Hi, the labs we supply keep asking for a small benchtop centrifuge for microtubes, one that stands beside the pipettes and does short spins all day. I'd like us to make it. It has to take 24 ordinary 1.5 or 2 ml tubes (10.8 mm body, 13 mm rim, 38 mm below the rim, 3.6 g when a 2 ml one is full) and give at least 15,000 x g at the tip. Up to speed within 20 s, stopped within 20 s, and it must stand a run every minute. No refrigeration, so keep the steady draw under 200 W, because that heat ends up around the samples.

Benches are crowded: at most 320 mm wide, 400 deep and 260 high with the lid shut, and under 15 kg without the rotor so that one person can shift it. It runs on 230 V through a standard C14 inlet. It has to meet IEC 61010-1 and 61010-2-020: a burst rotor stays inside, the lid can't be opened while anything turns, and people can still get their samples out after a power cut. The lid should close with one hand (60 N at most) and stay up by itself. Someone will push back on it when it's open, so allow for 50 N at its front edge. If a tube leaks, the spray must stay in the rotor, which then comes out with its cover and goes in the autoclave at 121 °C. Everything else gets wiped with 70% ethanol.

We'd sell about 2,000 a year. I need a works cost near €600, with tooling written off over five years. How it's made and who supplies what is up to you.

# The design

## What 15,000 x g asks of the rotor

Twenty-four rims of 13 mm need a circle of at least 13 / (2 sin 7.5°) = 50 mm radius. I take 55 mm, which puts neighbours 14.4 mm apart. With the tubes at 45°, the tip lies at 55 + 37.75 sin 45° = 81.7 mm. There 15,000 x g needs about 12,800 rpm. I set 13,500 rpm (1,414 rad/s): 1,414² x 0.0817 / 9.81 = 16,600 x g.

A full 2 ml tube then presses on its pocket with 0.0036 x 1,414² x 0.068 = 490 N. Rotor, shroud, cover and 24 such tubes store about 2,110 J, an estimate. That energy sizes the guard, the brake and the ramp.

## Layout, weighed at the limits

| Choice | Taken | Alternative | Why it loses |
|---|---|---|---|
| Tubes | fixed at 45° | fixed at 30° | tip at 73.9 mm; 15,000 x g takes 13,480 rpm, so 13,500 leaves no margin |
| | | swinging carriers | tips reach 55 + 38 = 93 mm, with 24 loaded pivots |
| Drive | motor under the rotor | belt from beside | a second set of bearings and a wearing belt; with the direct stack the whole machine is only 233 mm high |
| Main board | before the guard ring, under the control face | under the motor | board and heat sink add 41 mm: 274 mm high |
| Lock | sprung catch, drawn by a solenoid | holding magnet | lets go in a power cut while the rotor still turns |
| | | motor-driven latch | adds the cost of gears and a driver to a tight €600 |
| Housing | one moulding over a steel chassis | folded steel | folding, welding and painting on every machine; over 10,000 machines each €10,000 of tool costs €1 |

## Catching a burst

The guard is a steel ring, 202 mm inside, 5 mm thick and 166 mm high. The band level with the rotor is 47 mm high and holds π x 207 x 5 x 47 = 153,000 mm³. At 235 MPa it absorbs 2,110 J by stretching 5.9%, if the stretch is even. A 2 mm ring would need 15%, with little left for local blows. An 8 mm ring adds 2.6 kg and takes the machine to 17.2 kg. A collar under the lid plate reaches 6 mm below the ring's top, so no level path leads out between them.

## A rotor that is light, smooth and comes off

The rotor is one piece with its hub, so it is balanced on its own cone. Metal between the pockets is cut away from below, down to walls of about 1 mm. Those recesses would work as a fan: drag is estimated at over 200 W open and 80 W covered. A 0.3 mm shroud closes them, which the 200 W limit requires.

A 1-in-3 cone centres the rotor and a cross pin drives it. Ramps lead the pin into one of three slots. A rotor perched on a ridge stands 9.5 mm high, beyond the 8 mm of shaft thread that the nut can use, so it cannot be fastened wrongly. The nut is captive under a circlip and jacks the rotor off the cone.

The cover seals on two O-rings of 2 mm cord in a 1.6 mm gap, a 20% squeeze.

## Spinning up, stopping, staying quiet

The bought three-phase induction motor has no brushes. It gives 120 W steadily and 400 W for 20 s. Three rubber mounts of 76 N/mm under some 3.5 kg put the bounce near 40 Hz, far below the 225 Hz of full speed.

Braking feeds a 470 ohm resistor on the 325 V link: 325² / 470 = 225 W, so 2,110 J takes about 9 s. At a stop every minute it averages 35 W of its 50 W rating. It is screwed to the steel base inside the guard ring, out of reach from above, with a thermal fuse in series.

## A lid that holds, lifts and stops

The striker's 2 mm bar is hooked over its full thickness. At 5.5° of turn the hook is clear. Two switches in series report "lid down" and "catch home". The control is to enable the solenoid only after about two seconds without speed pulses. A dead sensor sends none either, so a second proof of standstill must be added before release. Without power, a cord to a plug in the rear wall draws the catch. The plug lies under a screwed cover.

Two torsion springs nearly balance the 1.5 kg lid. At 90° the hinge arms meet the brackets 8 mm above the pin, so 50 N in the middle of the edge, at 253 mm, becomes 50 x 253 / 8 / 2 = 790 N per hinge. The 8 mm pin sees about 78 MPa, against 190. The 3 mm bracket sees 25 x 286 / 42.8 = 167 MPa at its upper screw hole, against 355. At a corner, one hinge may take nearly all: 334 MPa in its bracket, too near yield. The lid's twist must be worked out, or the bracket thickened.

## Pieces, materials, processes

| Piece | Material | Process, and what it asks |
|---|---|---|
| Housing, lid shell, release cover | PC-ABS V0 | injection moulding; even walls, openings drawn along the pull |
| Bowl, motor cover | PP | injection moulding; draft |
| Rotor cover | PSU, for 121 °C | injection moulding |
| Rim seal | EPDM | rubber moulding; thin lip |
| Chassis, lid plate, hinge brackets | S355 | laser and brake; bend radius of one thickness |
| Lock frame | DC01 | laser and brake |
| Guard ring | S235 | laser, roll, weld; seam clear of the holes |
| Foot arms, ballast | S235 | laser; tapped holes |
| Base shield | FR4 | milled from sheet; countersunk holes |
| Rotor | 7075-T6, anodised | turn, drill, mill; corners to suit ball mills |
| Rotor shroud | 5052 | drawn, lip rolled over the rotor |
| Rotor nut, hinge pins | stainless 303 | turning |
| Catch | 16MnCr5 | laser, harden, grind |
| Panel film | PET | thermoformed, then cut |

Motor, mounts, C14 inlet with switch and filter, solenoid, microswitches, displays and fasteners are bought.

## Building it from the base up

1. Chassis with its nuts, ballast, foot arms, feet, brake resistor and mounts.
2. Motor on its plate, then the main board.
3. Guard ring with the complete lock, the base shield, then the inlet and the release plug with its cover.
4. Bowl and motor cover.
5. Housing with its panel; its deck traps the bowl's lip on the ring. Then the rim seal.
6. Balanced rotor with its cover.
7. Lid, screwed to the rear wall standing open, with its springs nearly slack.

## Check against the brief

| Target | Verdict |
|---|---|
| 24 tubes, 1.5/2 ml | met: 11.0 mm pockets |
| 15,000 x g at the tip | met: 16,600 |
| 20 s up, 20 s down | to be tested; estimates 15 s and 9 s |
| A run every minute | to be tested; 35 W on a 50 W resistor, whose rating must be lowered for the hot base; how often the motor may give 400 W is to be asked of its maker |
| Under 200 W steady | to be tested; 170 W expected |
| 320 x 400 x 260 mm | met: 277 x 399 x 233, over the arms of the rear feet |
| Under 15 kg without rotor | not shown yet: 14.6 kg as modelled, 1.28 of it ballast; that leaves 0.4 for the leads and the small parts on the boards, to be weighed before release |
| 230 V, C14 | met: C14 inlet for 4 A, fused at 3.15 A |
| IEC 61010-1 and -2-020: burst | to be tested, like earthing, insulation and single faults under both |
| Lid stays shut while anything turns | open: a second proof of standstill is missing, and the control's block on the key is to be tested; the release cord also works at speed, but lies behind a cover that only a tool opens |
| Samples out after a power cut | met by the cord, whose cover opens with a 2.5 mm key; its pull is to be tested |
| Lid shuts with 60 N or less | to be tested; about 25 N expected |
| Lid stays up | to be tested; expected to run to its stop from about 60° |
| 50 N on the open lid | open: pin and bracket hold a push in the middle, but not surely at a corner, and a free-standing machine tips back at about 53 N, too close on an estimated centre of mass; that and the rear wall are to be tested |
| Spray stays in; autoclave at 121 °C | to be tested; materials chosen for it |
| Wiped with 70% ethanol | to be tested on housing, lid, sight glass and film |
| €600 | not costed: parts, work and tools must be quoted and summed; served by bent sheet parts without press tools, one housing moulding, bought drive and lock units |

Weak spots that stay open:

- The ramp adds about 140 W on average, so the draw passes 170 W for some seconds.
- The base under the brake resistor may run 60 K above the room at a stop every minute. Fingers reach under there when the machine is lifted, so a 2 mm shield of FR4 covers 117 x 123 mm of it from below, across a 6 mm air gap; how hot shield and resistor then get is to be tested.
- The shroud's seam is not sealed, so wash water left inside is thrown into the bowl; it must be sealed, or a way of drying it proved.
- Rotor stress is estimated at 143 MPa, close to the third of yield (168 MPa) that I allow. That is static: at a run every minute, fatigue at the anodised notches must be worked out and a service life set.
- The open lid's edge stands 457 mm above the bench. On rear feet under the base, with the centre of mass some 85 mm ahead of their edge, the machine would tip at about 128 x 85 / 457 = 24 N. Arms of 3 mm steel carry these feet 74 mm further back, about as far as the 400 mm of depth allow, which gives 128 x 159 / 457 = 45 N; an 8 mm steel plate of 1.28 kg under the front of the base, some 320 mm ahead of them, makes it (128 x 159 + 12.6 x 320) / 457 = 53 N, which a push test must confirm. First the centre of mass must be found by weighing; if it lies further back, weight has to move from the rear to the front. Each arm then sees 74 x 59 / 36 = 121 MPa, against 235.
- The release cord is not blocked by speed; the user must wait for standstill. So it lies behind a cover that only a tool opens, as is usual on centrifuges. Drawing it opens the catch switch, at which the control is to cut the drive and start the brake. A warning beside the plug isn't in the model yet and must be added.
- The guard sum assumes even stretch and a sound weld; only a burst test settles it.

design.py (build123d, millimetres) builds the pieces and their assembly, and ends with product, the parts list, where each made piece names the folder of its shop programs. Its other words: bodies: what moves as one, the first standing still; joins: how the copies of a body hold; joints: a tree, each at 0 in the pose drawn; after: joints that move first; holds_by: the pair that keeps a setting, or hand, or load; stops: copies that meet at the end of a range; loops: pins that close a linkage; followers: pushed along until they touch; springs: their two ends; cables: drawn only; order: each copy with the way it comes from, and how far; show: about six seconds of the product at work; comes_out: pulls right out; along: threaded on before the wire is fixed; bends: pressed aside as the other moves; yearly: how many are made in a year; spec: the ratings, loads, sizes and flows of such a product. Part 1 of 3:

FILE: design.py
from functools import cache
from math import asin, atan2, cos, degrees, dist, radians, sin, tan

from build123d import *


# Housing
HALF_W, REAR, SKIRT, DECK, WALL = 138.5, 175, 5, 184, 3.5
SPLAY, LEAN = 2.3, 0.9  # the sides close in toward the front and toward the top
PULL_TILT, HOOD_LEAN = 11, 13  # the mould opens along the leaning front
HOOD_Y, LID_GAP = -81, 1.2
PLANS = [  # height; where the side turns in, radius; front corner, radius; bow of the front, radius
    (SKIRT, -103, 180, (112.5, -156), 9, -156.5, 15000),
    (55, -112, 150, (113.5, -159.5), 14, -164, 2200),
    (230, -135, 40, (119, -163.5), 24, -173.5, 1000),
]
CROWNS = {  # half sections (x, z) of the top of hood and lid, at two depths
    -180: [(0, 217), (60, 217.5), (83, 219), (96, 219.5), (109, 218), (121, 215.5), (145, 209)],
    185: [(0, 224.5), (62, 224.5), (86, 225.5), (100, 225.5), (119, 221), (135.5, 216.5), (145, 214)],
}
SIDE_SCREWS, SPOT_D, SPOT_DEEP = [(-53, 20), (121, 20), (162, 105)], 13, 0.5

# Control face: places are (across, up the slope)
PANEL = Plane((0, -138.3, 184.5), x_dir=(1, 0, 0), z_dir=(0, -sin(radians(49)), cos(radians(49))))
FILM_T, EMBOSS = 0.3, 0.5
FILM_EDGE = [(119, 37, 1), (117.5, -5, 120), (113, -32.5, 18), (0, -43, 700)]
WINDOWS = [((-78.3, 14), (47.5, 24)), ((-13.8, 14), (30.5, 24))]
KEY_W, ROUND_KEY_D, KEY_HOLE = 16, 15, 10
SQUARE_KEYS = {"rpm": (-85, -21.5), "ramp": (-60.5, -21.5), "time": (-14, -21.5), "quick": (34.5, -21.5), "store": (34.5, 0.2), "prog": (34.5, 22)}
ROUND_KEYS = {"start": (104.5, -2), "stop": (92.5, -22)}
KEYS = SQUARE_KEYS | ROUND_KEYS
WHEEL_AT, WHEEL_D, WHEEL_EYE, WHEEL_BEAD = (69.5, 5), 43, 14, 2
PANE_T, PANE_LAP = 1, 5  # panes and wheel board lie on ledges
PCB_T, SPACER, SWITCH_H, KEY_TRAVEL = 1.6, 6, 9.5, 0.25
PANEL_SCREWS, BOSS_W, PILOT_D, PILOT_DEEP = [(-73, -20), (-42, 22), (10, -20), (18, 11), (104, -18), (100, 22)], 6, 2.3, 7
WHEEL_PADS = [(6 * cos(radians(a)), 6 * sin(radians(a))) for a in (0, 90, 180, 270)]
TOUCH_PADS = [(WHEEL_AT[0] + x, WHEEL_AT[1] + y) for x, y in WHEEL_PADS]
DISPLAY_LINK = (-29, -24)  # pin 1 of the header on the board's back

# Lid
LID_WALL, LID_EDGE, NOTCH_Y, NOTCH_TOP = 3, 189, (-64, -20), 194.5
AXIS_Y = 65  # the rotor stands under the sight hole
DISH_D, SIGHT_D, SIGHT_Z = 54, 28, 225.5
TONGUE_ARC = [(-75, 217.5), (AXIS_Y, 232), (140, 232)]
LID_SCREWS = [(s * x, y) for s in (-1, 1) for x, y in ((100, -55), (40, -60), (100, 118))]

# Sheet work
SHEET, FOOT_H = 2, 10
SETBACK = 2 * SHEET  # bends have an inner radius of one thickness
BASE_TOP, REAR_TOP, REAR_HALF, REAR_FLANGE, TAB_W = FOOT_H + SHEET, 180, 133, 130, 24
FEET = [(s * 98, -128) for s in (-1, 1)]
ARM_SIZE, ARM_HOLES, ARM_FOOT = (24, 134, 3), (-57, -17), 57  # arms carry the rear feet behind the machine, so that a push on the open lid doesn't tip it
ARMS = [(s * 116, 165) for s in (-1, 1)]
ARM_SCREWS, REAR_FEET = [(x, y + a) for x, y in ARMS for a in ARM_HOLES], [(x, y + ARM_FOOT) for x, y in ARMS]
BALLAST_T, BALLAST = 8, [(-76, -150), (84, -150), (84, -115), (112, -115), (112, -36), (-76, -36)]  # under the base, clear of feet and air slots
BALLAST_SCREWS = [(-66, -138), (72, -138), (-66, -46), (102, -46)]
AIR_SLOTS = {4: [(x, AXIS_Y - 66) for x in range(-32, 33, 8)], 2: [(x, -95) for x in range(-106, -81, 6)]}  # by width; none lies under a live part
PLATE_Z, PLATE_HALF, PLATE_FRONT, PLATE_STEP = 192, 118, -73, 141
COLLAR_R, COLLAR_H = 90, 20  # under the lid plate; it reaches down past the guard ring's top
INLET_AT, EARTH_AT, BOND_AT, PLUG_AT = (-103, 55), (-74, 105), (-67.5, 125), (-108, 100)  # (x, z) on the rear wall
RELEASE_EAR, RELEASE_HOLES = 2, [(-14, 0), (14, 0)]  # the cover over the release plug
RELEASE_SCREWS = [(PLUG_AT[0] + x, PLUG_AT[1] + z) for x, z in RELEASE_HOLES]
RESISTOR_AT, RESISTOR_R = 45, 72  # round the rotor's axis, where no hand reaches the hot base from above
SHIELD_AT, SHIELD_SIZE, SHIELD_STANDOFF = (43.5, 106.5), (117, 123, 2), 8  # it keeps fingers from the hot base below
SHIELD_SCREWS = [(x, y) for x in (-52.5, 52.5) for y in (-55.5, 55.5)]
BASE_STUD, LID_STUD, MOTOR_STUD = (-55, -5), (-72, 99), (-41.5, -24)  # for the earth leads of motor and lid
CLINCH_D, CLINCH_M3_D, CLIP_EYE, CLIP_D, CLIP_T = 5.4, 4.2, 10.5, 5, 1.2  # holes for clinch nuts M4, and nuts and standoffs M3; P-clips
CLIPS = {"mains": (-118, 15, 1), "brake": (118, 15, -1), "motor": (8, -28, 1), "sensor": (-8, -28, -1)}  # the leads' place on the base, the screw's side
BOND_D, BOND_EYE, BOND_CLIPS = 3, 9.5, [(-62.5, 123), (-58, 165)]  # the lid's earth lead, and its clips' studs on lid plate and rear wall
CLIP_SCREWS = [(x + side * CLIP_EYE, y) for x, y, side in CLIPS.values()]
INLET_CUT, INLET_DEEP, INLET_SCREWS, RESISTOR_HOLES = (27.5, 47.5), 46, [(-20, 0), (20, 0)], [(-10.7, -19.8), (10.7, 19.8)]

# Mains switch in the inlet: depths are from the rocker's pivot
ROCKER_AT, ROCKER_TILT, ROCKER_WELL, ROCKER_STEM, ROCKER_BORE = (0, 14, 2), 9, 4.3, 11.4, 3.1
CLICK_WIRE, CLICK_D, CLICK_FREE, CLICK_RATE = 0.3, 2.2, 14, 0.7  # the plunger's spring
CUP_D, CUP_BORE, CUP_L, CUP_FLOOR, CUP_TRAVEL = 3, 2.3, 4, 0.5, 0.5  # the plunger
BLADE_DEEP, BLADE_H, BLADE_T, BLADE_W, BLADE_HEAD, CONTACT_X, CONTACT_R = 15, 5, 1, 4, 1.5, 6, 1
BLADE_TILT = degrees(asin(BLADE_DEEP * sin(radians(ROCKER_TILT)) / BLADE_H)) - ROCKER_TILT
HEAD_DEEP = BLADE_H * sin(radians(BLADE_TILT)) / sin(radians(ROCKER_TILT))

# Hinges
HINGE_WIRE, HINGE_COIL_R, HINGE_PITCH, HINGE_COILS, HINGE_PRELOAD = 2.2, 7, 2.4, 12, 120
HINGE_REACH = HINGE_COIL_R + HINGE_WIRE / 2  # from the pin to the bracket's web, which stops the open lid
BRACKET_T, BRACKET_W, BRACKET_LEG, BRACKET_Z, BRACKET_SCREWS = 3, 47, 20, (146, 190, 212), (154, 171)  # outside the rear wall, so that the deck is unbroken
HINGE_X, HINGE_Y, HINGE_Z, HINGE_D, LID_OPEN = 100.5, REAR - HINGE_REACH, 204, 8, 90
FIXED_LEG, LID_LEG, HINGE_SPRING_X, HINGE_SPACER, SLEEVE_L, SLEEVE_BORE, SLEEVE_D = 16, 34, 99, 2.8, 35, 8.2, 11
_edge = (HINGE_Y - PLATE_STEP, HINGE_Z - PLATE_Z)  # the spring's leg bears under this edge of the lid plate
LEG_SLOPE = degrees(atan2(_edge[1], _edge[0]) + asin(HINGE_REACH / dist(_edge, (0, 0))))
HINGE_WRAP = 360 * HINGE_COILS - 270 + LEG_SLOPE
COIL_HALF = HINGE_PITCH * HINGE_WRAP / 720

# Chamber and drive
RING_R, RING_T, RING_TOP, RING_TIE, SEAM_AT, SEAM_GAP = 101, 5, 178, 165, 110, 0.2
RING_FEET, RING_SCREW, RING_FOOT_W = (45, 135, 225, 315), 16, 24
RING_PORTS, RING_PORT = (0, 180, 270), (50, 24)  # for air and leads
BOWL_R, BOWL_WALL, BOWL_FLOOR, BOWL_RIM, BOWL_EYE = 97.5, 2, 105, 186, 44
OPENING_R, OUTLET_ARC, LIP_SQUEEZE, SEAL_GRIP = 102, 60, 1.5, 0.3
MOUNT_R, MOUNT_H, MOTOR_PLATE_T = 62, 20, 4
MOTOR_Z, MOTOR_D, MOTOR_H = BASE_TOP + MOUNT_H + MOTOR_PLATE_T, 80, 81
MOUNTS = [(MOUNT_R * cos(radians(a)), MOUNT_R * sin(radians(a))) for a in (90, 210, 330)]
MOTOR_SCREWS = [(x, y) for x in (-22, 22) for y in (-22, 22)]
CAP_SCREWS = [(25 * cos(radians(a)), 25 * sin(radians(a))) for a in (90, 210, 330)]
SENSOR_SCREWS, SENSOR_STANDOFF, SENSOR_LINK = [(-15, 0), (15, 0)], 12, (-4, -19)
SHAFT_D, SHAFT_THREAD, SHAFT_PITCH, TAPER, CONE_Z, CONE_L, SHAFT_END, DRIVE_PIN_Z = 12, 8, 1.25, 1 / 3, -13.5, 10.5, 6, -16.5  # heights from the pockets' mouths

# Rotor, with the standard holes for tubes of 1.5 and 2 ml
ROTOR_Z, POCKETS, POCKET_ANGLE, MOUTH_R, POCKET_D, POCKET_DEEP, POCKET_WALL = 150, 24, 45, 55, 11, 37, 1
ROTOR_R, ROTOR_LOW, RIM_BORE, RIM_R, RIM_TOP, WEB, WEB_FILLET = 86.2, -31.2, 63.1, 65.6, 16, (-11, -8.5), 3
RECESS_R, RECESS_WALL, FLUTE_R = 2.5, 0.9, 5  # cut away between the pockets, to keep the stored energy low
FLUTES = [((57.5, 0, -14.5), (80, 0, -32.5)),  # ends of their centre lines: between two pockets, along their flanks, across their tips
          *[ends for s in (-1, 1) for ends in (((54.5, 3 * s, -15), (78, 3 * s, -35.5)), ((89.5, 6.5 * s, -27.5), (80.5, 2.5 * s, -35.5)))]]
SHROUD_T, SHROUD_EYE, SHROUD_GAP, SHROUD_BEND, SHROUD_LIP = 0.3, 50, 0.2, 1, 2  # it covers the recesses, which would else work as a fan
HUB_R, HUB_FOOT_R, HUB_Z, SEAT_D, SEAT_Z = 16.4, 12, (-25, 5), 24, -2
DRIVE_SLOTS, DRIVE_SLOT, DRIVE_RAMP = (0, 60, 120), (3.2, 10.8), 5  # deeper than the nut's thread is long, so the nut catches only with the pin in a slot
CORD, GLAND, GROOVE_W, INNER_RING, OUTER_RING = 2, 1.6, 2.7, (30, 0), (125, 13.2)  # O-rings: bore as fitted, height
OUTER_RING_FREE = 128  # larger than its groove, so that it presses outward and stays there
NUT_H, NUT_COLLAR, NUT_FLOAT, NUT_NECK, NUT_THREAD, NUT_PITCH, NUT_TAP, NUT_KEY = 33, 3, 0.6, 11, 14, 2, (11, 15), 6
COVER_T, KNOB_D, KNOB_H, STEM_D, STEM_L = 3, 30, 13, 20, 6

# Lock: places are (x, z) from the catch's pivot
SOLENOID_HOLES, SOLENOID_AXIS, PLUNGER_EYE, PLUNGER_GAP = (-14, 14), 16.8, 38.8, 3.6
CATCH_T, CATCH_TURN, HOOK_Z, HOOK_TIP, STOP_Z, CORD_Z, LINK_X, SENSE_X = 3, 5.5, 35, -1.5, -20, -30, 35, 25
TAIL_X, TAIL_HALF = -72, 18  # the catch's tail balances the plunger against shocks
SOLENOID_Z = -PLUNGER_EYE - PLUNGER_GAP
LOCK_Y, PIVOT_Z, POST_L, POST_AF, POST_D = AXIS_Y - RING_R - RING_T - SHEET, 130, SOLENOID_AXIS - CATCH_T / 2, 10, 6
CATCH_Y = LOCK_Y - SOLENOID_AXIS
FRAME_TOP, GUTTER_X, GUTTER_Z, GUTTER_L, GUTTER_SLOPE = 48, (-20, 13), -46, 44, 10  # the gutter leads drips from the striker's slot back, clear of the main board
STRIKER_Y, STRIKER_BAR, STRIKER_FINGER, STRIKER_SCREWS, STRIKER_SET = (-71, -46), 5, (6, 9), (13, 25), 1  # slots set it between its guides
GUIDES = [(s * (SHEET / 2 + 0.1 + CLINCH_M3_D / 2), z) for s, z in ((-1, 43), (1, 37))]
SPRING_Z, SPRING_X, SPRING_FREE, SPRING_D, SPRING_WIRE = HOOK_Z, (11, 38), 33, 7.2, 0.6
SWITCH_T, LEVER_AT, LEVER_SET = 6.4, (-8.6, 7.6, 3.2), 3.5  # a lever switches at 5 degrees and may go to 2
SWITCH_HOLES, SWITCH_PLATE_T, SWITCH_SLOT_Y, SWITCH_SET = (-4.75, 4.75), 4, -15, 1.5  # each switch is set by the slots of its plate
SWITCH_SEATS = [Pos(-9.75, 30) * Rot(0, 0, -90), Pos(SENSE_X - 6.3, 10.18) * Rot(0, 0, 180)]  # in series: lid down, catch home
SWITCHES = [SWITCH_SEATS[0] * Pos(0, 0, SWITCH_PLATE_T), SWITCH_SEATS[1] * Pos(0, 0, SWITCH_PLATE_T + SWITCH_T) * Rot(0, 180, 0)]
SWITCH_SCREWS, SETTING_SCREWS = ([tuple((seat * Pos(x, y)).position)[:2] for seat in SWITCH_SEATS for x in SWITCH_HOLES] for y in (0, SWITCH_SLOT_Y))

# Main board: places are on the board
MAIN_AT, MAIN_SIZE, STANDOFF = (0, -106), (210, 88), 10
MAIN_SCREWS = [(x, y) for x in (-99, 0, 99) for y in (-38, 38)]
MAIN_LINKS = {"mains": (-34, 37), "motor": (54.3, 37), "brake": (80, 37), "panel": (-93, -39), "lock": (-99, 27), "sensor": (-100, -12)}  # pin 1
POWER_PITCH, LOCK_PITCH, SIGNAL_PITCH = 7.62, 2.5, 2
INVERTER_AT, INVERTER_SIZE, INVERTER_HOLES = (62, 0), (44, 22, 9), [(-19.75, -0.83), (19.55, -0.83)]
INVERTER_PINS = [(x, 12.63) for x in (-20.7, -16, -11.3, -6.6, -0.1, 6.4, 11.1, 15.8, 20.5)]  # SDIP-25L, power row
SINK_SIZE, SINK_BASE, FINS, FIN_T = (50, 42, 22), 6, 6, 2

WAVE = 0.5  # a wave washer, pressed flat
FLOOR = (Align.CENTER, Align.CENTER, Align.MIN)
HANG = (Align.CENTER, Align.CENTER, Align.MAX)
LOCK = Plane((0, LOCK_Y, PIVOT_Z), x_dir=(1, 0, 0), z_dir=(0, -1, 0))
REAR_IN = Plane((0, REAR - SHEET, 0), x_dir=(1, 0, 0), z_dir=(0, -1, 0))
PULL = Vector(0, -sin(radians(PULL_TILT)), cos(radians(PULL_TILT)))
SLANT = PULL.dot(PANEL.y_dir) / PULL.dot(PANEL.z_dir)  # of the pull against the control face


def side_x(y, z):
    return HALF_W - (REAR - y) * tan(radians(SPLAY)) - (z - SKIRT) * tan(radians(LEAN))


def side_plane(s, y, z):
    """The outer face of the right (s = 1) or left wall at a place."""
    return Plane((s * side_x(y, z), y, z), z_dir=(s, -tan(radians(SPLAY)), tan(radians(LEAN))))


def turned(*outline):
    """A solid of revolution about Z from corners (r, z), or (r, z, fillet)."""
    with BuildPart() as body:
        with BuildSketch(Plane.XZ):
            rounded(*outline)
        revolve()
    return body.part


def solid(*outline):
    """The same from its outer line alone."""
    return turned((0, outline[0][1]), *outline, (0, outline[-1][1]))


def drilled(d, depth, point_angle=118):
    """A blind hole from z = 0 up."""
    return turned((0, 0), (d / 2, 0), (d / 2, depth), (0, depth + d / 2 / tan(radians(point_angle / 2))))


def rounded(*corners):
    """Adds to the open sketch a polygon from corners (x, y), or (x, y, fillet)."""
    face = Face(Wire.make_polygon([c[:2] for c in corners]))
    for x, y, r in (c for c in corners if len(c) > 2):
        face = face.fillet_2d(r, [face.vertices().sort_by_distance((x, y))[0]])
    add(face if face.normal_at().Z > 0 else -face)


def both_sides(right):
    """The corners of an outline from those of its right half."""
    return [*right, *[(-x, *rest) for x, *rest in reversed(right) if x]]


def plan(row, inset=0):
    """The housing's outline at one height."""
    z, turn_y, turn_r, corner, corner_r, bow_y, bow_r = row
    with BuildSketch() as outline:
        rounded(*both_sides([(side_x(REAR + 20, z), REAR + 20), (side_x(turn_y, z), turn_y, turn_r), (*corner, corner_r), (0, bow_y, bow_r)]))
        if inset:
            offset(amount=-inset)
    return Pos(0, 0, z) * outline.face()


@cache
def crown(drop=0):
    """All that lies under the top of hood and lid."""
    sections = []
    for y, half in CROWNS.items():
        top = [(-x, y, z - drop) for x, z in half[:0:-1]] + [(x, y, z - drop) for x, z in half]
        with BuildLine() as section:
            Spline(*top)
            Polyline(top[-1], (top[-1][0], y, 0), (top[0][0], y, 0), top[0])
        sections.append(section.wire())
    return Solid.make_loft(sections, ruled=True)


def hood_y(z):
    return HOOD_Y - (z - LID_EDGE) * tan(radians(HOOD_LEAN))


def housing_body(inset=0):
    """The housing as a solid lump, or with an inset the room in it."""
    with BuildPart() as body:
        add(Solid.make_loft([plan(row, inset).outer_wire() for row in PLANS], ruled=True))
        add(crown(inset), mode=Mode.INTERSECT)
        split(bisect_by=PANEL.offset(-inset), keep=Keep.BOTTOM)
        with BuildSketch(Plane.YZ):  # the step for the lid
            rounded((hood_y(DECK - inset) - inset, DECK - inset, 1 + inset), (200, DECK - inset), (200, 240), (hood_y(240) - inset, 240))
        extrude(amount=150, both=True, mode=Mode.SUBTRACT)
        split(bisect_by=Plane.XZ.offset(-REAR), keep=Keep.TOP)
    return body.part


def film_outline(grow=0):
    with BuildSketch() as outline:
        rounded(*both_sides(FILM_EDGE))
        if grow:
            offset(amount=grow)
    return outline.sketch


def panel_opening(at, width, height):
    """An opening through the control face, drawn along the mould's pull; width x height stays clear."""
    with BuildPart() as opening:
        for w, draft in ((-WALL - 1, 0), (1, 0.5)):
            with BuildSketch(PANEL.offset(w)), Locations((at[0], at[1] + (w + WALL / 2) * SLANT)):
                RectangleRounded(width + draft, height + WALL * SLANT + draft, 1)
        loft()
    return opening.part


def panel_boss(at):
    """A boss behind the control face, drawn along the mould's pull."""
    with BuildPart() as boss:
        for rise, draft in ((0, 0), (SPACER + 0.5, 0.4)):
            with BuildSketch(PANEL.offset(rise - WALL - SPACER)), Locations((at[0], at[1] + (rise - SPACER / 2) * SLANT)):
                RectangleRounded(BOSS_W + draft, BOSS_W + SPACER * SLANT + draft, 2)
        loft()
    return boss.part


@cache
def housing_outside():
    with BuildPart() as body:
        add(housing_body())
        face = body.faces().filter_by(GeomType.PLANE).sort_by_distance(PANEL.origin)[0]
        fillet(face.edges(), 1.5)
        with BuildSketch(PANEL.offset(-FILM_T)):
            add(film_outline(0.6))
        extrude(amount=2, dir=PULL, mode=Mode.SUBTRACT)
        with BuildSketch(PANEL.offset(-FILM_T - PANE_T)):
            for at, size in WINDOWS:
                with Locations(at):
                    RectangleRounded(*[v + 2 * PANE_LAP + 2 for v in size], 1.5)
            with Locations(WHEEL_AT):
                Circle(WHEEL_D / 2 + 1)
        extrude(amount=2, dir=PULL, mode=Mode.SUBTRACT)
        for at, (width, height) in [*WINDOWS, (WHEEL_AT, (WHEEL_EYE, WHEEL_EYE))]:
            add(panel_opening(at, width + 3, height + 3), mode=Mode.SUBTRACT)
        for at in KEYS.values():
            add(panel_opening(at, KEY_HOLE, KEY_HOLE - 2), mode=Mode.SUBTRACT)
        slot_at, slot_l = (0, sum(STRIKER_Y) / 2 - 1.5), STRIKER_Y[1] - STRIKER_Y[0] + 6
        for at, size, height in ((slot_at, (15, slot_l + 7), 3), ((0, REAR - 2), (2 * HINGE_X + BRACKET_W, 3), 2)):  # kerbs keep spills from the striker's slot and the rear wall
            with BuildSketch(Plane.XY.offset(DECK)), Locations(at):
                Rectangle(*size)
            extrude(amount=height, taper=HOOD_LEAN)
        with BuildSketch(Plane.XY.offset(DECK - WALL - 0.5)):  # bowl and striker pass the deck
            with Locations((0, AXIS_Y)):
                Circle(OPENING_R - 0.4)
            with Locations(slot_at):
                Rectangle(6, slot_l)
        extrude(amount=WALL + 4, taper=-HOOD_LEAN, mode=Mode.SUBTRACT)
        with Locations(*[side_plane(s, y, z) for s in (-1, 1) for y, z in SIDE_SCREWS]):
            add(turned((0, 1), (SPOT_D / 2 + 0.75, 1), (SPOT_D / 2, -SPOT_DEEP), (4.5, -SPOT_DEEP), (2.25, -SPOT_DEEP - 2.25), (2.25, -WALL - 1), (0, -WALL - 1)), mode=Mode.SUBTRACT)
    return body.part


@cache
def housing_room():
    with BuildPart() as room:
        add(housing_body(WALL))
        fillet(room.edges().filter_by(lambda e: e.bounding_box().min.Z > 140 and e.center().Y < REAR - 1), 0.9)
        add([panel_boss(at) for at in PANEL_SCREWS], mode=Mode.SUBTRACT)
    return room.part


def make_housing():
    with BuildPart() as housing:
        add(housing_outside())
        add(housing_room(), mode=Mode.SUBTRACT)
        with Locations(PANEL.offset(-WALL - SPACER)), Locations(*PANEL_SCREWS):
            add(drilled(PILOT_D, PILOT_DEEP), mode=Mode.SUBTRACT)
    return housing.part


def tongue(drop=0):
    """The raised middle of the lid, which runs out toward the front."""
    with BuildPart() as body:
        for z, r in ((212, 68), (236, 42)):
            with BuildSketch(Plane.XY.offset(z - drop)):
                with BuildLine():
                    bow = CenterArc((0, AXIS_Y), r - drop / 2, -3, 186)
                    Polyline(bow @ 1, (8 - r + drop / 2, -70), (r - drop / 2 - 8, -70), bow @ 0)
                make_face()
        loft()
        with BuildSketch(Plane.YZ):
            with BuildLine():
                top = ThreePointArc(*[(y, z - drop) for y, z in TONGUE_ARC])
                Polyline(top @ 1, (TONGUE_ARC[2][0], 200), (TONGUE_ARC[0][0], 200), top @ 0)
            make_face()
        extrude(amount=80, both=True, mode=Mode.INTERSECT)
        fillet(body.edges().filter_by(lambda e: e.center().Z > 222), 10 - drop)
    return body.part


def lid_body(inset, front):
    """The lid as a solid lump, or with an inset the room in it; front(z) is its front face."""
    with BuildPart() as body:
        for z in (LID_EDGE, 240):
            rear = REAR - inset - (z - LID_EDGE) * tan(radians(LEAN))
            with BuildSketch(Plane.XY.offset(z)):
                rounded(*[(s * (side_x(y, z) - inset), y, 1) for s, y in ((1, front(z)), (1, rear), (-1, rear), (-1, front(z)))])
        loft()
        add(crown(inset), mode=Mode.INTERSECT)
        add(tongue(inset))
        with Locations((0, AXIS_Y, SIGHT_Z - inset)):  # the dish
            add(turned((0, 0), (SIGHT_D / 2 + inset, 0), (DISH_D / 2 + inset / 2 - 4, 3.5, 12), (DISH_D / 2 + inset / 2 + 5, 12), (0, 12)), mode=Mode.SUBTRACT)
    return body.part


@cache
def lid_outside():
    with BuildPart() as body:
        add(lid_body(0, lambda z: hood_y(z) + LID_GAP))
        with Locations((0, AXIS_Y, SIGHT_Z)):
            Cylinder(SIGHT_D / 2, 2 * LID_WALL + 2, mode=Mode.SUBTRACT)
    return body.part


@cache
def lid_room():
    with BuildPart() as room:
        add(lid_body(LID_WALL, lambda z: HOOD_Y - 15))
        fillet(room.edges().filter_by(lambda e: e.center().Z > 210 and (abs(e.center().X) > 110 or e.center().Y > 160)), 0.9)
        with BuildSketch(Plane.YZ):  # front wall, set back under the top's edge
            rounded((PLATE_FRONT - 4, LID_EDGE), (PLATE_FRONT - 2.2, LID_EDGE), (PLATE_FRONT - 1.7, 225), (PLATE_FRONT - 4.5, 225))
        extrude(amount=HALF_W, both=True, mode=Mode.SUBTRACT)
        with Locations(*[(x, y, PLATE_Z + SHEET) for x, y in LID_SCREWS]):  # bosses
            add(turned((1.45, 0), (3.5, 0), (3.85, 36), (1.1, 36)), mode=Mode.SUBTRACT)
        for s in (-1, 1):  # finger notches
            with BuildSketch(Plane.YZ.offset(s * (side_x(NOTCH_Y[0], LID_EDGE) - 6))):
                rounded((NOTCH_Y[0] - 0.5, LID_EDGE), (NOTCH_Y[1] + 0.5, LID_EDGE), (NOTCH_Y[1], NOTCH_TOP, 1), (NOTCH_Y[0], NOTCH_TOP, 1))
            extrude(amount=12 * s)
        with BuildSketch(Plane.XZ.offset(-REAR - 2)):  # the rear skirt is cut away for hinges and air
            outer, inner, top = HINGE_X + BRACKET_W / 2 + 2, HINGE_X - BRACKET_W / 2 - 2, BRACKET_Z[2] + 5.5
            rounded(*both_sides([(outer + 1, LID_EDGE), (outer, top - 1.5, 1), (outer - 8, top), (inner, top, 1), (inner - 0.5, HINGE_Z, 1)]))
        extrude(amount=LID_WALL + 4)
        with BuildSketch(Plane.YZ):  # the rear corners are chamfered to swing over the deck
            rounded((REAR - 3, LID_EDGE), (REAR + 2, LID_EDGE), (REAR + 2, LID_EDGE + 5))
        extrude(amount=HALF_W, both=True)
    return room.part


def make_lid_shell():
    with BuildPart() as shell:
        add(lid_outside())
        add(lid_room(), mode=Mode.SUBTRACT)
    return shell.part


def make_sight_glass():
    top = SIGHT_Z - PLATE_Z - SHEET
    seat, r = top - LID_WALL, SIGHT_D / 2 - 0.15
    return turned((r + 0.6, 0), (r + 3.1, 0), (r + 2.5, seat), (r, seat), (r - 0.1, top - 0.5), (0, top - 0.5), (0, top - 3), (r - 2.5, top - 3, 1), (r - 2.4, seat - 2.5, 1), (r, seat - 2.5, 1))


def film_blank():
    with BuildSketch() as blank:
        add(film_outline())
        for at, size in WINDOWS:
            with Locations(at):
                RectangleRounded(*size, 0.8, mode=Mode.SUBTRACT)
    return blank.face()


def embossing(z):
    """The raised keys and the beads round the wheel, standing on height z."""
    with BuildPart() as pads:
        with BuildSketch(Plane.XY.offset(z)):
            with Locations(*SQUARE_KEYS.values()):
                RectangleRounded(KEY_W, KEY_W, 1.5)
            with Locations(*ROUND_KEYS.values()):
                Circle(ROUND_KEY_D / 2)
        extrude(amount=EMBOSS, taper=45)
        with Locations((*WHEEL_AT, z)):
            for r in (WHEEL_EYE / 2, WHEEL_D / 2):
                add(turned((r - WHEEL_BEAD, 0), (r, 0), (r - EMBOSS, EMBOSS), (r - WHEEL_BEAD + EMBOSS, EMBOSS)))
    return pads.part


def make_film():
    with BuildPart() as film:
        extrude(film_blank(), amount=FILM_T)
        add(embossing(FILM_T))
        add(embossing(0), mode=Mode.SUBTRACT)
    return film.part


def slab(width, depth, height, corner_r, holes=(), hole_d=3.2):
    with BuildPart() as plate:
        with BuildSketch():
            RectangleRounded(width, depth, corner_r)
            if holes:
                with Locations(*holes):
                    Circle(hole_d / 2, mode=Mode.SUBTRACT)
        extrude(amount=height)
    return plate.part


def ring(bore, outside, height):
    return turned((bore / 2, 0), (outside / 2, 0), (outside / 2, height), (bore / 2, height))


def make_pane(window):
    return slab(*[size + 2 * PANE_LAP for size in WINDOWS[window][1]], PANE_T, 1)


def make_display_board():
    with BuildPart() as board:
        with BuildSketch():
            rounded((-107, -31, 6), (104, -31, 2), (112, -16, 2), (112, 30, 2), (-107, 30, 2))
            with Locations(*PANEL_SCREWS):
                Circle(1.6, mode=Mode.SUBTRACT)
        extrude(amount=PCB_T)
    return board.part


def make_wheel_board():
    return rod(WHEEL_D, PANE_T)


def make_main_board():
    with BuildPart() as board:
        add(slab(*MAIN_SIZE, PCB_T, 3, MAIN_SCREWS + moved(INVERTER_HOLES, *INVERTER_AT)))
        with Locations(*moved(INVERTER_PINS, *INVERTER_AT)):
            Hole(0.9)
    return board.part


def make_sensor_board():
    return slab(40, 52, PCB_T, 3, SENSOR_SCREWS)


def make_heat_sink():
    length, width, height = SINK_SIZE
    with BuildPart() as sink:
        with BuildSketch(Plane.YZ) as section:
            Rectangle(width, SINK_BASE, align=(Align.CENTER, Align.MIN))
            with GridLocations((width - FIN_T) / (FINS - 1), 0, FINS, 1):
                Rectangle(FIN_T, height, align=(Align.CENTER, Align.MIN))
            fillet(section.vertices(), 0.6)
        extrude(amount=length / 2, both=True)
        with Locations(*[(*at, SINK_BASE) for at in INVERTER_HOLES]):
            Hole(1.5)
    return sink.part


def flange(corner, inward, up, width, height, between=90, foot=SETBACK + 4, t=SHEET):
    """A bent leg and the foot that it rises from. corner: where their outer faces meet; between: their angle."""
    way, half = Vector(cos(radians(between)), sin(radians(between))), tan(radians(between / 2))
    with BuildPart() as leg:
        with BuildSketch(Plane(corner, x_dir=inward, z_dir=Vector(inward).cross(Vector(up)))):
            tip = way * height
            rounded((foot, 0), (0, 0, 2 * t), (tip.X, tip.Y), (tip.X + t * way.Y, tip.Y - t * way.X), (t / half, t, t), (foot, t))
        extrude(amount=width / 2, both=True)
    return leg.part


def around(angles, r, z=0):
    """Places round the rotor's axis, their x pointing outward."""
    return [Pos(0, AXIS_Y, z) * Rot(0, 0, a) * Pos(r, 0) for a in angles]


def moved(places, dx, dy):
    return [(x + dx, y + dy) for x, y in places]


RING_ANCHORS = [(p.position.X, p.position.Y) for p in around(RING_FEET, RING_R + RING_T + RING_SCREW)]
RING_HOLES = [(a, RING_SCREW) for a in RING_FEET] + [(270, PIVOT_Z + z - BASE_TOP) for z in (0, STOP_Z)] + [(90, RING_TIE - BASE_TOP)]
HINGE_SCREWS = [(s * HINGE_X, z) for s in (-1, 1) for z in BRACKET_SCREWS]
STRIKER_NUTS = [(x, sum(STRIKER_Y) / 2) for x in STRIKER_SCREWS]
RESISTOR = around([RESISTOR_AT], RESISTOR_R, BASE_TOP)[0] * Rot(0, 0, 180)
RESISTOR_NUTS = [tuple((RESISTOR * Pos(*at)).position)[:2] for at in RESISTOR_HOLES]


def make_chassis():
    tabs = []
    for s in (-1, 1):
        for y, z in SIDE_SCREWS[:2]:
            tabs.append(((s * (side_x(y, FOOT_H) - WALL), y, FOOT_H), (-s, tan(radians(SPLAY)), 0), (0, 0, 1), TAB_W, 2 * (z - FOOT_H)))
        z = REAR_TOP - 1 - REAR_FLANGE / 2
        tabs.append(((s * (side_x(REAR, z) - WALL), REAR, z), (-s, 0, -tan(radians(LEAN))), (0, -1, 0), REAR_FLANGE, REAR - SIDE_SCREWS[2][0] + 10))
    with BuildPart() as chassis:
        with BuildSketch(Plane.XY.offset(FOOT_H)):
            add(Pos(0, 0, -SKIRT) * plan(PLANS[0], WALL + 1))
            with Locations((0, REAR - SETBACK)):
                Rectangle(2 * REAR_HALF, 400, align=(Align.CENTER, Align.MAX), mode=Mode.INTERSECT)
            for width, places in AIR_SLOTS.items():
                with Locations(*places):
                    SlotOverall(40, width, rotation=90, mode=Mode.SUBTRACT)
            for d, places in ((CLINCH_D, FEET + ARM_SCREWS + CLIP_SCREWS), (4, [BASE_STUD]), (4.5, BALLAST_SCREWS), (5.5, RING_ANCHORS), (6.6, moved(MOUNTS, 0, AXIS_Y)),
                              (CLINCH_M3_D, moved(MAIN_SCREWS, *MAIN_AT) + RESISTOR_NUTS + moved(SHIELD_SCREWS, *SHIELD_AT))):
                with Locations(*places):
                    Circle(d / 2, mode=Mode.SUBTRACT)
        extrude(amount=SHEET)
        add(flange((0, REAR, FOOT_H), (0, -1, 0), (0, 0, 1), 2 * REAR_HALF, 10))
        with BuildSketch(REAR_IN):
            top = side_x(REAR, REAR_TOP) - WALL - 1.5
            rounded((-REAR_HALF, FOOT_H + 10), (REAR_HALF, FOOT_H + 10), (top, REAR_TOP, 2), (-top, REAR_TOP, 2))
            with Locations(INLET_AT):
                RectangleRounded(*INLET_CUT, 2, mode=Mode.SUBTRACT)
            for d, places in ((3.4, moved(INLET_SCREWS, *INLET_AT)), (4, [EARTH_AT, BOND_AT, BOND_CLIPS[1]]), (CLINCH_D, HINGE_SCREWS + RELEASE_SCREWS), (5.5, [(0, RING_TIE)]), (10, [PLUG_AT])):
                with Locations(*places):
                    Circle(d / 2, mode=Mode.SUBTRACT)
        extrude(amount=-SHEET)
        for corner, inward, up, width, height in tabs:
            with BuildSketch(Plane(corner, x_dir=inward, z_dir=up)):  # bend reliefs
                RectangleRounded(2 * (SETBACK + 2), width + 2 * SHEET, 0.9)
            extrude(amount=SHEET, mode=Mode.SUBTRACT)
            add(flange(corner, inward, up, width, height, 90 - (LEAN if up[2] else SPLAY)))
        with Locations(*[side_plane(s, y, z) for s in (-1, 1) for y, z in SIDE_SCREWS]):
            Cylinder(CLINCH_D / 2, WALL + SHEET + 1, align=HANG, mode=Mode.SUBTRACT)
    return chassis.part


def make_foot_arm():
    with BuildPart() as arm:
        add(slab(*ARM_SIZE, 3, [(0, y) for y in ARM_HOLES], 4.5))
        with Locations((0, ARM_FOOT)):  # tapped for the foot's screw
            Hole(2)
    return arm.part


def make_ballast():
    """Its holes are tapped M4."""
    with BuildPart() as ballast:
        with BuildSketch():
            rounded(*[(x, y, 4) for x, y in BALLAST])
            with Locations(*BALLAST_SCREWS):
                Circle(2, mode=Mode.SUBTRACT)
        extrude(amount=BALLAST_T)
    return ballast.part


def make_base_shield():
    """Drawn with its lower face up."""
    with BuildPart() as shield:
        add(slab(*SHIELD_SIZE, 5))
        with Locations(*[(x, y, SHIELD_SIZE[2]) for x, y in SHIELD_SCREWS]):
            CounterSinkHole(1.7, 3.4, counter_sink_angle=90)
    return shield.part


def make_release_cover():
    """It stands on z = 0, over the release plug's knob."""
    with BuildPart() as cover:
        add(slab(40, 14, RELEASE_EAR, 6, RELEASE_HOLES, 4.5))
        add(solid((9.8, 0), (9.5, 12, 1)))
        add(solid((7.9, 0), (7.6, 10)), mode=Mode.SUBTRACT)
    return cover.part


def make_lid_plate():
    with BuildPart() as plate:
        with BuildSketch(Plane.XY.offset(PLATE_Z)):
            with Locations((0, PLATE_FRONT)):
                Rectangle(2 * (PLATE_HALF - SETBACK), PLATE_STEP - PLATE_FRONT, align=(Align.CENTER, Align.MIN))
            with Locations((0, AXIS_Y)):
                Circle(OPENING_R + 4)
                Circle(SIGHT_D / 2 - 2, mode=Mode.SUBTRACT)
            for d, places in ((4, [*LID_SCREWS, LID_STUD, BOND_CLIPS[0]]), (CLINCH_D, STRIKER_NUTS)):
                with Locations(*places):
                    Circle(d / 2, mode=Mode.SUBTRACT)
        extrude(amount=SHEET)
        top, low = HINGE_Z + HINGE_REACH, HINGE_Z - 7.5
        for s in (-1, 1):
            add(flange((s * PLATE_HALF, (PLATE_FRONT + PLATE_STEP) / 2, PLATE_Z), (-s, 0, 0), (0, 0, 1), PLATE_STEP - PLATE_FRONT, top - PLATE_Z))
            with BuildSketch(Plane.YZ.offset(s * PLATE_HALF)):  # hinge arm
                rounded((PLATE_STEP, low), (HINGE_Y + 7.5, low, 7), (HINGE_Y + 7.5, top, 8), (PLATE_STEP, top))
                with Locations((HINGE_Y, HINGE_Z)):
                    Circle(HINGE_D / 2, mode=Mode.SUBTRACT)
            extrude(amount=-s * SHEET)
    return plate.part


def make_lid_collar():
    """It stands on z = 0 and has a welded seam."""
    with BuildPart() as collar:
        with BuildSketch(Plane.XZ), Locations((COLLAR_R, 0)):
            Rectangle(SHEET, COLLAR_H, align=(Align.MIN, Align.MIN))
        revolve(revolution_arc=360 - SEAM_GAP)
    return collar.part


def make_hinge_bracket():
    """The origin is on the pin's axis."""
    foot, low, high = (z - HINGE_Z for z in BRACKET_Z)
    with BuildPart() as bracket:
        for s in (-1, 1):
            add(flange((s * BRACKET_W / 2, HINGE_REACH + BRACKET_T, (low + high) / 2), (-s, 0, 0), (0, -1, 0), high - low, BRACKET_LEG, foot=BRACKET_W / 2, t=BRACKET_T))
        Cylinder(HINGE_D / 2, BRACKET_W, rotation=(0, 90, 0), mode=Mode.SUBTRACT)
        with BuildSketch(Plane.XZ.offset(-HINGE_REACH)):
            half = BRACKET_W / 2 - 2 * BRACKET_T - 1
            rounded(*both_sides([(half, low), (half, foot, 3)]))
            with Locations(*[(0, z - HINGE_Z) for z in BRACKET_SCREWS]):
                Circle(2.25, mode=Mode.SUBTRACT)
        extrude(amount=-BRACKET_T)
    return bracket.part


def clip_end(r, z):
    """The outline of a pin's end beyond its E-clip's groove, which begins at height z."""
    return [(r, z + 2), (r - 0.5, z + 2.5)]


def grooved(body, d, z, width):
    """A turned body with a groove of diameter d from height z up."""
    with BuildPart() as piece:
        add(body)
        with Locations((0, 0, z)):
            add(ring(d, 3 * d, width), mode=Mode.SUBTRACT)
    return piece.part


PIN_GROOVE = (6, BRACKET_W + 0.2, 0.75)  # for an E-clip 6: diameter, height, width
PIN_OUTLINE = [(5.5, -2), (5.5, 0), (HINGE_D / 2 - 0.03, 0), *clip_end(HINGE_D / 2 - 0.03, PIN_GROOVE[1])]


def make_hinge_pin():
    return grooved(solid(*PIN_OUTLINE), *PIN_GROOVE)


def make_hinge_spacer():
    return ring(SLEEVE_BORE, SLEEVE_D, HINGE_SPACER)


def make_spring_sleeve():
    return ring(SLEEVE_BORE, SLEEVE_D, SLEEVE_L)


def make_hinge_spring():
    """Wound about Z, from the fixed leg to the lid's leg; the coils are drawn as a ring."""
    with BuildPart() as spring:
        with Locations((0, 0, -COIL_HALF - HINGE_WIRE / 2)):
            add(ring(2 * HINGE_COIL_R - HINGE_WIRE, 2 * HINGE_REACH, 2 * COIL_HALF + HINGE_WIRE))
        for angle, way, leg in ((0, -1, FIXED_LEG), (HINGE_WRAP, 1, LID_LEG)):
            with Locations(Rot(0, 0, angle) * Location((HINGE_COIL_R, 0, way * COIL_HALF), (-90 * way, 0, 0))):
                Cylinder(HINGE_WIRE / 2 - 0.02, leg, align=FLOOR)
    return spring.part


def make_striker():
    """The origin is under the lid plate, over the middle of the tongue."""
    width, bar_top = STRIKER_Y[1] - STRIKER_Y[0], PIVOT_Z + HOOK_Z - PLATE_Z
    with BuildPart() as striker:
        add(flange((-SHEET / 2, 0, 0), (1, 0, 0), (0, 0, -1), width, STRIKER_BAR - bar_top, foot=STRIKER_SCREWS[1] + 8))
        with Locations((0, width / 2, bar_top - STRIKER_BAR)):  # a finger wipes the lid switch
            Box(SHEET, *STRIKER_FINGER, align=(Align.CENTER, Align.MAX, Align.MAX))
        with BuildSketch(Plane.YZ), Locations((CATCH_Y - sum(STRIKER_Y) / 2, bar_top)):
            RectangleRounded(10, 16, 1, align=(Align.CENTER, Align.MIN))
        extrude(amount=SHEET, both=True, mode=Mode.SUBTRACT)
        with BuildSketch(), Locations(*[(x, 0) for x in STRIKER_SCREWS]):
            SlotCenterToCenter(2 * STRIKER_SET, 4.5)
        extrude(amount=-SHEET, mode=Mode.SUBTRACT)
    return striker.part


def make_lock_frame():
    """Its front face lies on z = 0, the catch's pivot at the origin."""
    with BuildPart() as frame:
        (left, right), bend, low = GUTTER_X, SPRING_X[1] - SHEET - 1, SOLENOID_Z + SOLENOID_HOLES[0] - 8
        with BuildSketch():
            rounded((bend, FRAME_TOP), (-33, FRAME_TOP, 3), (-33, 19, 3), (left, 6, 3), (left, GUTTER_Z + 8), (right, GUTTER_Z + 8), (right + 4, GUTTER_Z + 8, 1),
                    (right + 4, low, 3), (LINK_X + 15, low, 3), (LINK_X + 15, -15, 3), (bend, 0, 3))
        extrude(amount=-SHEET)
        add(flange((SPRING_X[1] + SHEET, SPRING_Z, -SHEET), (-1, 0, 0), (0, 0, 1), 2 * (FRAME_TOP - SPRING_Z), 26))
        add(flange(((left + right) / 2, GUTTER_Z, -SHEET), (0, 1, 0), (0, 0, 1), right - left, GUTTER_L, 90 - GUTTER_SLOPE))
        for d, places in ((5.3, [(0, 0), (0, STOP_Z)]), (4.5, [(LINK_X, SOLENOID_Z + z) for z in SOLENOID_HOLES]), (3, SETTING_SCREWS), (CLINCH_M3_D, GUIDES)):
            with Locations(*places):
                Hole(d / 2)
        with Locations((SPRING_X[1], SPRING_Z, SOLENOID_AXIS)):
            Cylinder(1.7, 4 * SHEET, rotation=(0, 90, 0), mode=Mode.SUBTRACT)
    return frame.part


def make_switch_plate():
    with BuildPart() as plate:
        with BuildSketch():
            rounded(*both_sides([(10, 4, 2), (10, SWITCH_SLOT_Y - 7, 2)]))
            with Locations(*[(x, 0) for x in SWITCH_HOLES]):
                Circle(1, mode=Mode.SUBTRACT)
                with Locations((0, SWITCH_SLOT_Y)):
                    SlotCenterToCenter(2 * SWITCH_SET, 3.4, rotation=90, mode=Mode.SUBTRACT)
        extrude(amount=SWITCH_PLATE_T)
    return plate.part


def make_catch():
    back, top = SPRING_X[0], HOOK_Z + 10
    with BuildPart() as catch:
        with BuildSketch():
            rounded((3, HOOK_Z, 0.8), (HOOK_TIP, HOOK_Z, 0.5), (HOOK_TIP, HOOK_Z + 2, 1), (3, top, 1), (back, top, 3),  # hook and ramp
                    (back, SPRING_Z + 2), (back + 5, SPRING_Z + 2, 1), (back + 5, SPRING_Z - 2, 1), (back, SPRING_Z - 2),  # spigot for the spring
                    (back, 5, 2), (LINK_X + 6, 5, 3), (LINK_X + 6, -4.1, 3), (back, -4.1, 2),  # arm for the switch pin and the plunger
                    (back, CORD_Z - 5, 9), (-7, CORD_Z - 5, 6), (-7, -6, 2),  # arm for the stop and the release cord
                    (-26, -6, 4), (-34, -TAIL_HALF, 4), (TAIL_X, -TAIL_HALF, 4), (TAIL_X, TAIL_HALF, 4), (-34, TAIL_HALF, 4), (-26, 6, 4), (-6, 6, 4), (3, HOOK_Z - 12, 5))
            Circle(POST_D / 2, mode=Mode.SUBTRACT)
            SlotArc(Edge.make_circle(-STOP_Z, start_angle=-90, end_angle=CATCH_TURN - 90), POST_D + 0.2, mode=Mode.SUBTRACT)
            with Locations((LINK_X, 0)):
                SlotOverall(5.8, 4.2, mode=Mode.SUBTRACT)
            with Locations((SENSE_X, 0), (0, CORD_Z)):
                Circle(1.5, mode=Mode.SUBTRACT)
        extrude(amount=CATCH_T)
    return catch.part


def hex_bar(across, body):
    """A turned body whose widest part keeps the flats of its bar."""
    with BuildPart() as piece:
        with BuildSketch():
            RegularPolygon(across / 2, 6, major_radius=False)
        extrude(amount=50, both=True)
        add(body, mode=Mode.INTERSECT)
    return piece.part


POST_END = -SHEET - RING_T
POST_STUD = [(2, POST_END), (2.5, POST_END + 0.5), (2.5, 0), (POST_AF, 0)]
POST_RELIEF, POST_GROOVE = (3.8, -1.6, 1.6), (4, POST_L + CATCH_T + 0.2, 0.75)
POST_PIN = [(POST_AF, POST_L), (POST_D / 2 - 0.03, POST_L), *clip_end(POST_D / 2 - 0.03, POST_GROOVE[1])]


def make_lock_post():
    return hex_bar(POST_AF, grooved(grooved(solid(*POST_STUD, *POST_PIN), *POST_RELIEF), *POST_GROOVE))


def make_catch_spring():
    """At its fitted length; the coils are drawn as a ring."""
    return ring(SPRING_D - 2 * SPRING_WIRE, SPRING_D, SPRING_X[1] - SPRING_X[0])


def make_guard_ring():
    """It stands on z = 0 and has a welded seam."""
    with BuildPart() as guard:
        with BuildSketch(Plane.XZ.rotated((0, 0, SEAM_AT + SEAM_GAP / 2))), Locations((RING_R, 0)):
            Rectangle(RING_T, RING_TOP - BASE_TOP, align=(Align.MIN, Align.MIN))
        revolve(revolution_arc=360 - SEAM_GAP)
        arc = degrees(RING_PORT[0] / RING_R)
        for angle in RING_PORTS:
            with BuildSketch(Plane.XZ.rotated((0, 0, angle - arc / 2))), Locations((RING_R, 0)):
                Rectangle(4 * RING_T, 2 * RING_PORT[1])
            revolve(revolution_arc=arc, mode=Mode.SUBTRACT)
        for angle, z in RING_HOLES:
            with Locations(Rot(0, 0, angle) * Pos(RING_R, 0, z)):
                Cylinder(2.5, 4 * RING_T, rotation=(0, 90, 0), mode=Mode.SUBTRACT)
    return guard.part


def make_ring_foot():
    with BuildPart() as foot:
        add(flange((0, 0, 0), (1, 0, 0), (0, 0, 1), RING_FOOT_W, RING_SCREW + 9, foot=RING_SCREW + 9))
        with Locations((RING_SCREW, 0), Location((0, 0, RING_SCREW), (0, 90, 0))):
            Cylinder(2.75, 4 * SHEET, mode=Mode.SUBTRACT)
    return foot.part


def make_motor_plate():
    with BuildPart() as plate:
        with BuildSketch() as outline:
            Circle(MOTOR_D / 2 + 1)
            with PolarLocations(MOUNT_R / 2, len(MOUNTS), 90):
                SlotCenterToCenter(MOUNT_R, 26)
            fillet(outline.vertices().filter_by(lambda v: Vector(v).length < MOTOR_D / 2 + 2), 10)
            for d, places in ((18, [(0, 0)]), (6.6, MOUNTS), (5.5, MOTOR_SCREWS), (CLINCH_M3_D, SENSOR_SCREWS), (4, [MOTOR_STUD])):
                with Locations(*places):
                    Circle(d / 2, mode=Mode.SUBTRACT)
        extrude(amount=MOTOR_PLATE_T)
    return plate.part


def make_bowl():
    draft, seat, w = tan(radians(1)), DECK - WALL, BOWL_WALL
    low = BOWL_R - (BOWL_RIM - BOWL_FLOOR) * draft
    return turned((BOWL_EYE, BOWL_FLOOR + 7), (BOWL_EYE + 0.1, BOWL_FLOOR, 2), (low + w, BOWL_FLOOR, 10), (BOWL_R + w - 0.2, RING_TOP - 3, 0.6), (RING_R - 0.4, RING_TOP - 2), (RING_R - 0.3, RING_TOP),
                  (RING_R + RING_T, RING_TOP), (RING_R + RING_T, seat), (BOWL_R + w, seat), (BOWL_R + w - 0.1, BOWL_RIM), (BOWL_R, BOWL_RIM),
                  (low, BOWL_FLOOR + w, 8), (BOWL_EYE + w + 0.2, BOWL_FLOOR + w, 1), (BOWL_EYE + w, BOWL_FLOOR + 7))

def make_rim_seal():
    """Pushed onto the bowl's edge; drawn free, so that it overlaps the edge that it grips, the deck, and the lid plate that bends its lip."""
    outer, top, tip, jaws = OPENING_R - 0.6, BOWL_RIM + 2, PLATE_Z + LIP_SQUEEZE, (BOWL_R + SEAL_GRIP, BOWL_R + BOWL_WALL - 0.1 - SEAL_GRIP)
    with BuildPart() as seal:
        add(turned((BOWL_R - 1.6, BOWL_RIM - 4), (jaws[0], BOWL_RIM - 4), (jaws[0], BOWL_RIM), (jaws[1], BOWL_RIM), (jaws[1] + 0.1, DECK - WALL), (outer, DECK - WALL),
                   (outer, DECK + 0.5), (outer + 3.5, DECK - SEAL_GRIP), (outer + 3.5, DECK + 0.4), (outer, DECK + 1.8),  # an apron covers the joint to the deck
                   (outer, top - 0.5), (outer - 2, top + 1.5), (outer + 3.5, tip - 0.6), (outer + 3.5, tip), (outer + 2.4, tip), (BOWL_R - 1.6, top + 2, 1)))  # the lip lies flat enough to slide under the lid
        with BuildSketch(Plane.XZ.rotated((0, 0, 90 - OUTLET_ARC / 2))), Locations((BOWL_R, top)):  # the air leaves here
            Rectangle(20, 10, align=(Align.CENTER, Align.MIN))
        revolve(revolution_arc=OUTLET_ARC, mode=Mode.SUBTRACT)
    return seal.part


def make_motor_cover():
    r = BOWL_EYE + 7
    with BuildPart() as cover:
        add(turned((9.7, 0), (r - 0.3, 0, 1.5), (r, -6), (r + 2, -6), (r + 1.6, 2, 3.5), (11.7, 2, 1), (11.5, 6), (9.6, 6)))
        with Locations(*CAP_SCREWS):
            Hole(1.7)
    return cover.part


def along_pocket(depth, across):
    """(r, z) of a place in a pocket's section: down its axis from the mouth, and outward across it."""
    a = radians(POCKET_ANGLE)
    return MOUTH_R + depth * sin(a) + across * cos(a), across * sin(a) - depth * cos(a)


def on_cone(across, r=None, z=None):
    """Where the cone that lies so far from the pockets' axes has that radius or height."""
    (r0, z0), slope = along_pocket(0, across), tan(radians(POCKET_ANGLE))
    return (r, z0 - (r - r0) / slope) if z is None else (r0 - (z - z0) * slope, z)


def cone_r(z):
    return (SHAFT_D - (z - CONE_Z) * TAPER) / 2


SHELL, HALF_PITCH = POCKET_D / 2 + POCKET_WALL, 180 / POCKETS
CONE_ENDS = (CONE_Z - 1.5, CONE_Z + CONE_L + 0.3)
HUB_BORE = [(cone_r(CONE_ENDS[0]), HUB_Z[0]), *[(cone_r(z), z) for z in CONE_ENDS], (cone_r(CONE_ENDS[1]), SEAT_Z)]
HUB_HEAD = [(SEAT_D / 2, SEAT_Z), (SEAT_D / 2, HUB_Z[1]), (HUB_R - 0.3, HUB_Z[1]), (HUB_R, HUB_Z[1] - 0.3)]
ROTOR_DISH = [(HUB_R, WEB[1], WEB_FILLET), (MOUTH_R + WEB[1], WEB[1], WEB_FILLET)]
ROTOR_RIM = [(RIM_BORE, RIM_BORE - MOUTH_R), (RIM_BORE, RIM_TOP - 0.8), (RIM_BORE + 0.4, RIM_TOP)]
ROTOR_BACK = [(RIM_R - 0.3, RIM_TOP), (RIM_R, RIM_TOP - 0.3), on_cone(SHELL, r=RIM_R)]
ROTOR_BAND = [on_cone(SHELL, r=ROTOR_R), (ROTOR_R, ROTOR_LOW + 3.7), (ROTOR_R - 3.7, ROTOR_LOW)]
ROTOR_HOLLOW = [on_cone(-SHELL, z=ROTOR_LOW), (*on_cone(-SHELL, z=WEB[0]), WEB_FILLET), (HUB_FOOT_R, WEB[0], WEB_FILLET), (HUB_FOOT_R, HUB_Z[0])]
HUB_GROOVE = (INNER_RING[0], INNER_RING[1] - GROOVE_W / 2, GROOVE_W)  # grooves: diameter, height, width
RIM_GROOVE = (OUTER_RING[0] + 2 * CORD, OUTER_RING[1] - GROOVE_W / 2, GROOVE_W)
SEAT_GROOVE = (25.2, SEAT_Z + NUT_COLLAR + NUT_FLOAT, 1.3)  # for a circlip DIN 472, 24 x 1.2
POCKET_PLACES = [Rot(0, 0, 360 * k / POCKETS) * Pos(MOUTH_R, 0) * Rot(0, -POCKET_ANGLE, 0) for k in range(POCKETS)]
BETWEEN_POCKETS = [HALF_PITCH * (2 * k + 1) for k in range(POCKETS)]
_apex, _mouth = (POCKET_D / 2 + RECESS_WALL + RECESS_R) / sin(radians(HALF_PITCH)), ROTOR_R + RECESS_R + 1
RECESS = [(r, s * (r - _apex) * tan(radians(HALF_PITCH)), on_cone(POCKET_D / 2 - RECESS_R, r=r)[1]) for r, s in ((_apex, 0), (_mouth, 1), (_mouth, -1))]  # centres of its round corners


def recess():
    """The wedge that is cut from below between two pockets, up to the smooth back."""
    with BuildPart() as cut:
        extrude(Face(Wire.make_polygon(RECESS)), amount=-ROTOR_LOW, dir=(0, 0, -1))
        offset(amount=RECESS_R)
    return cut.part
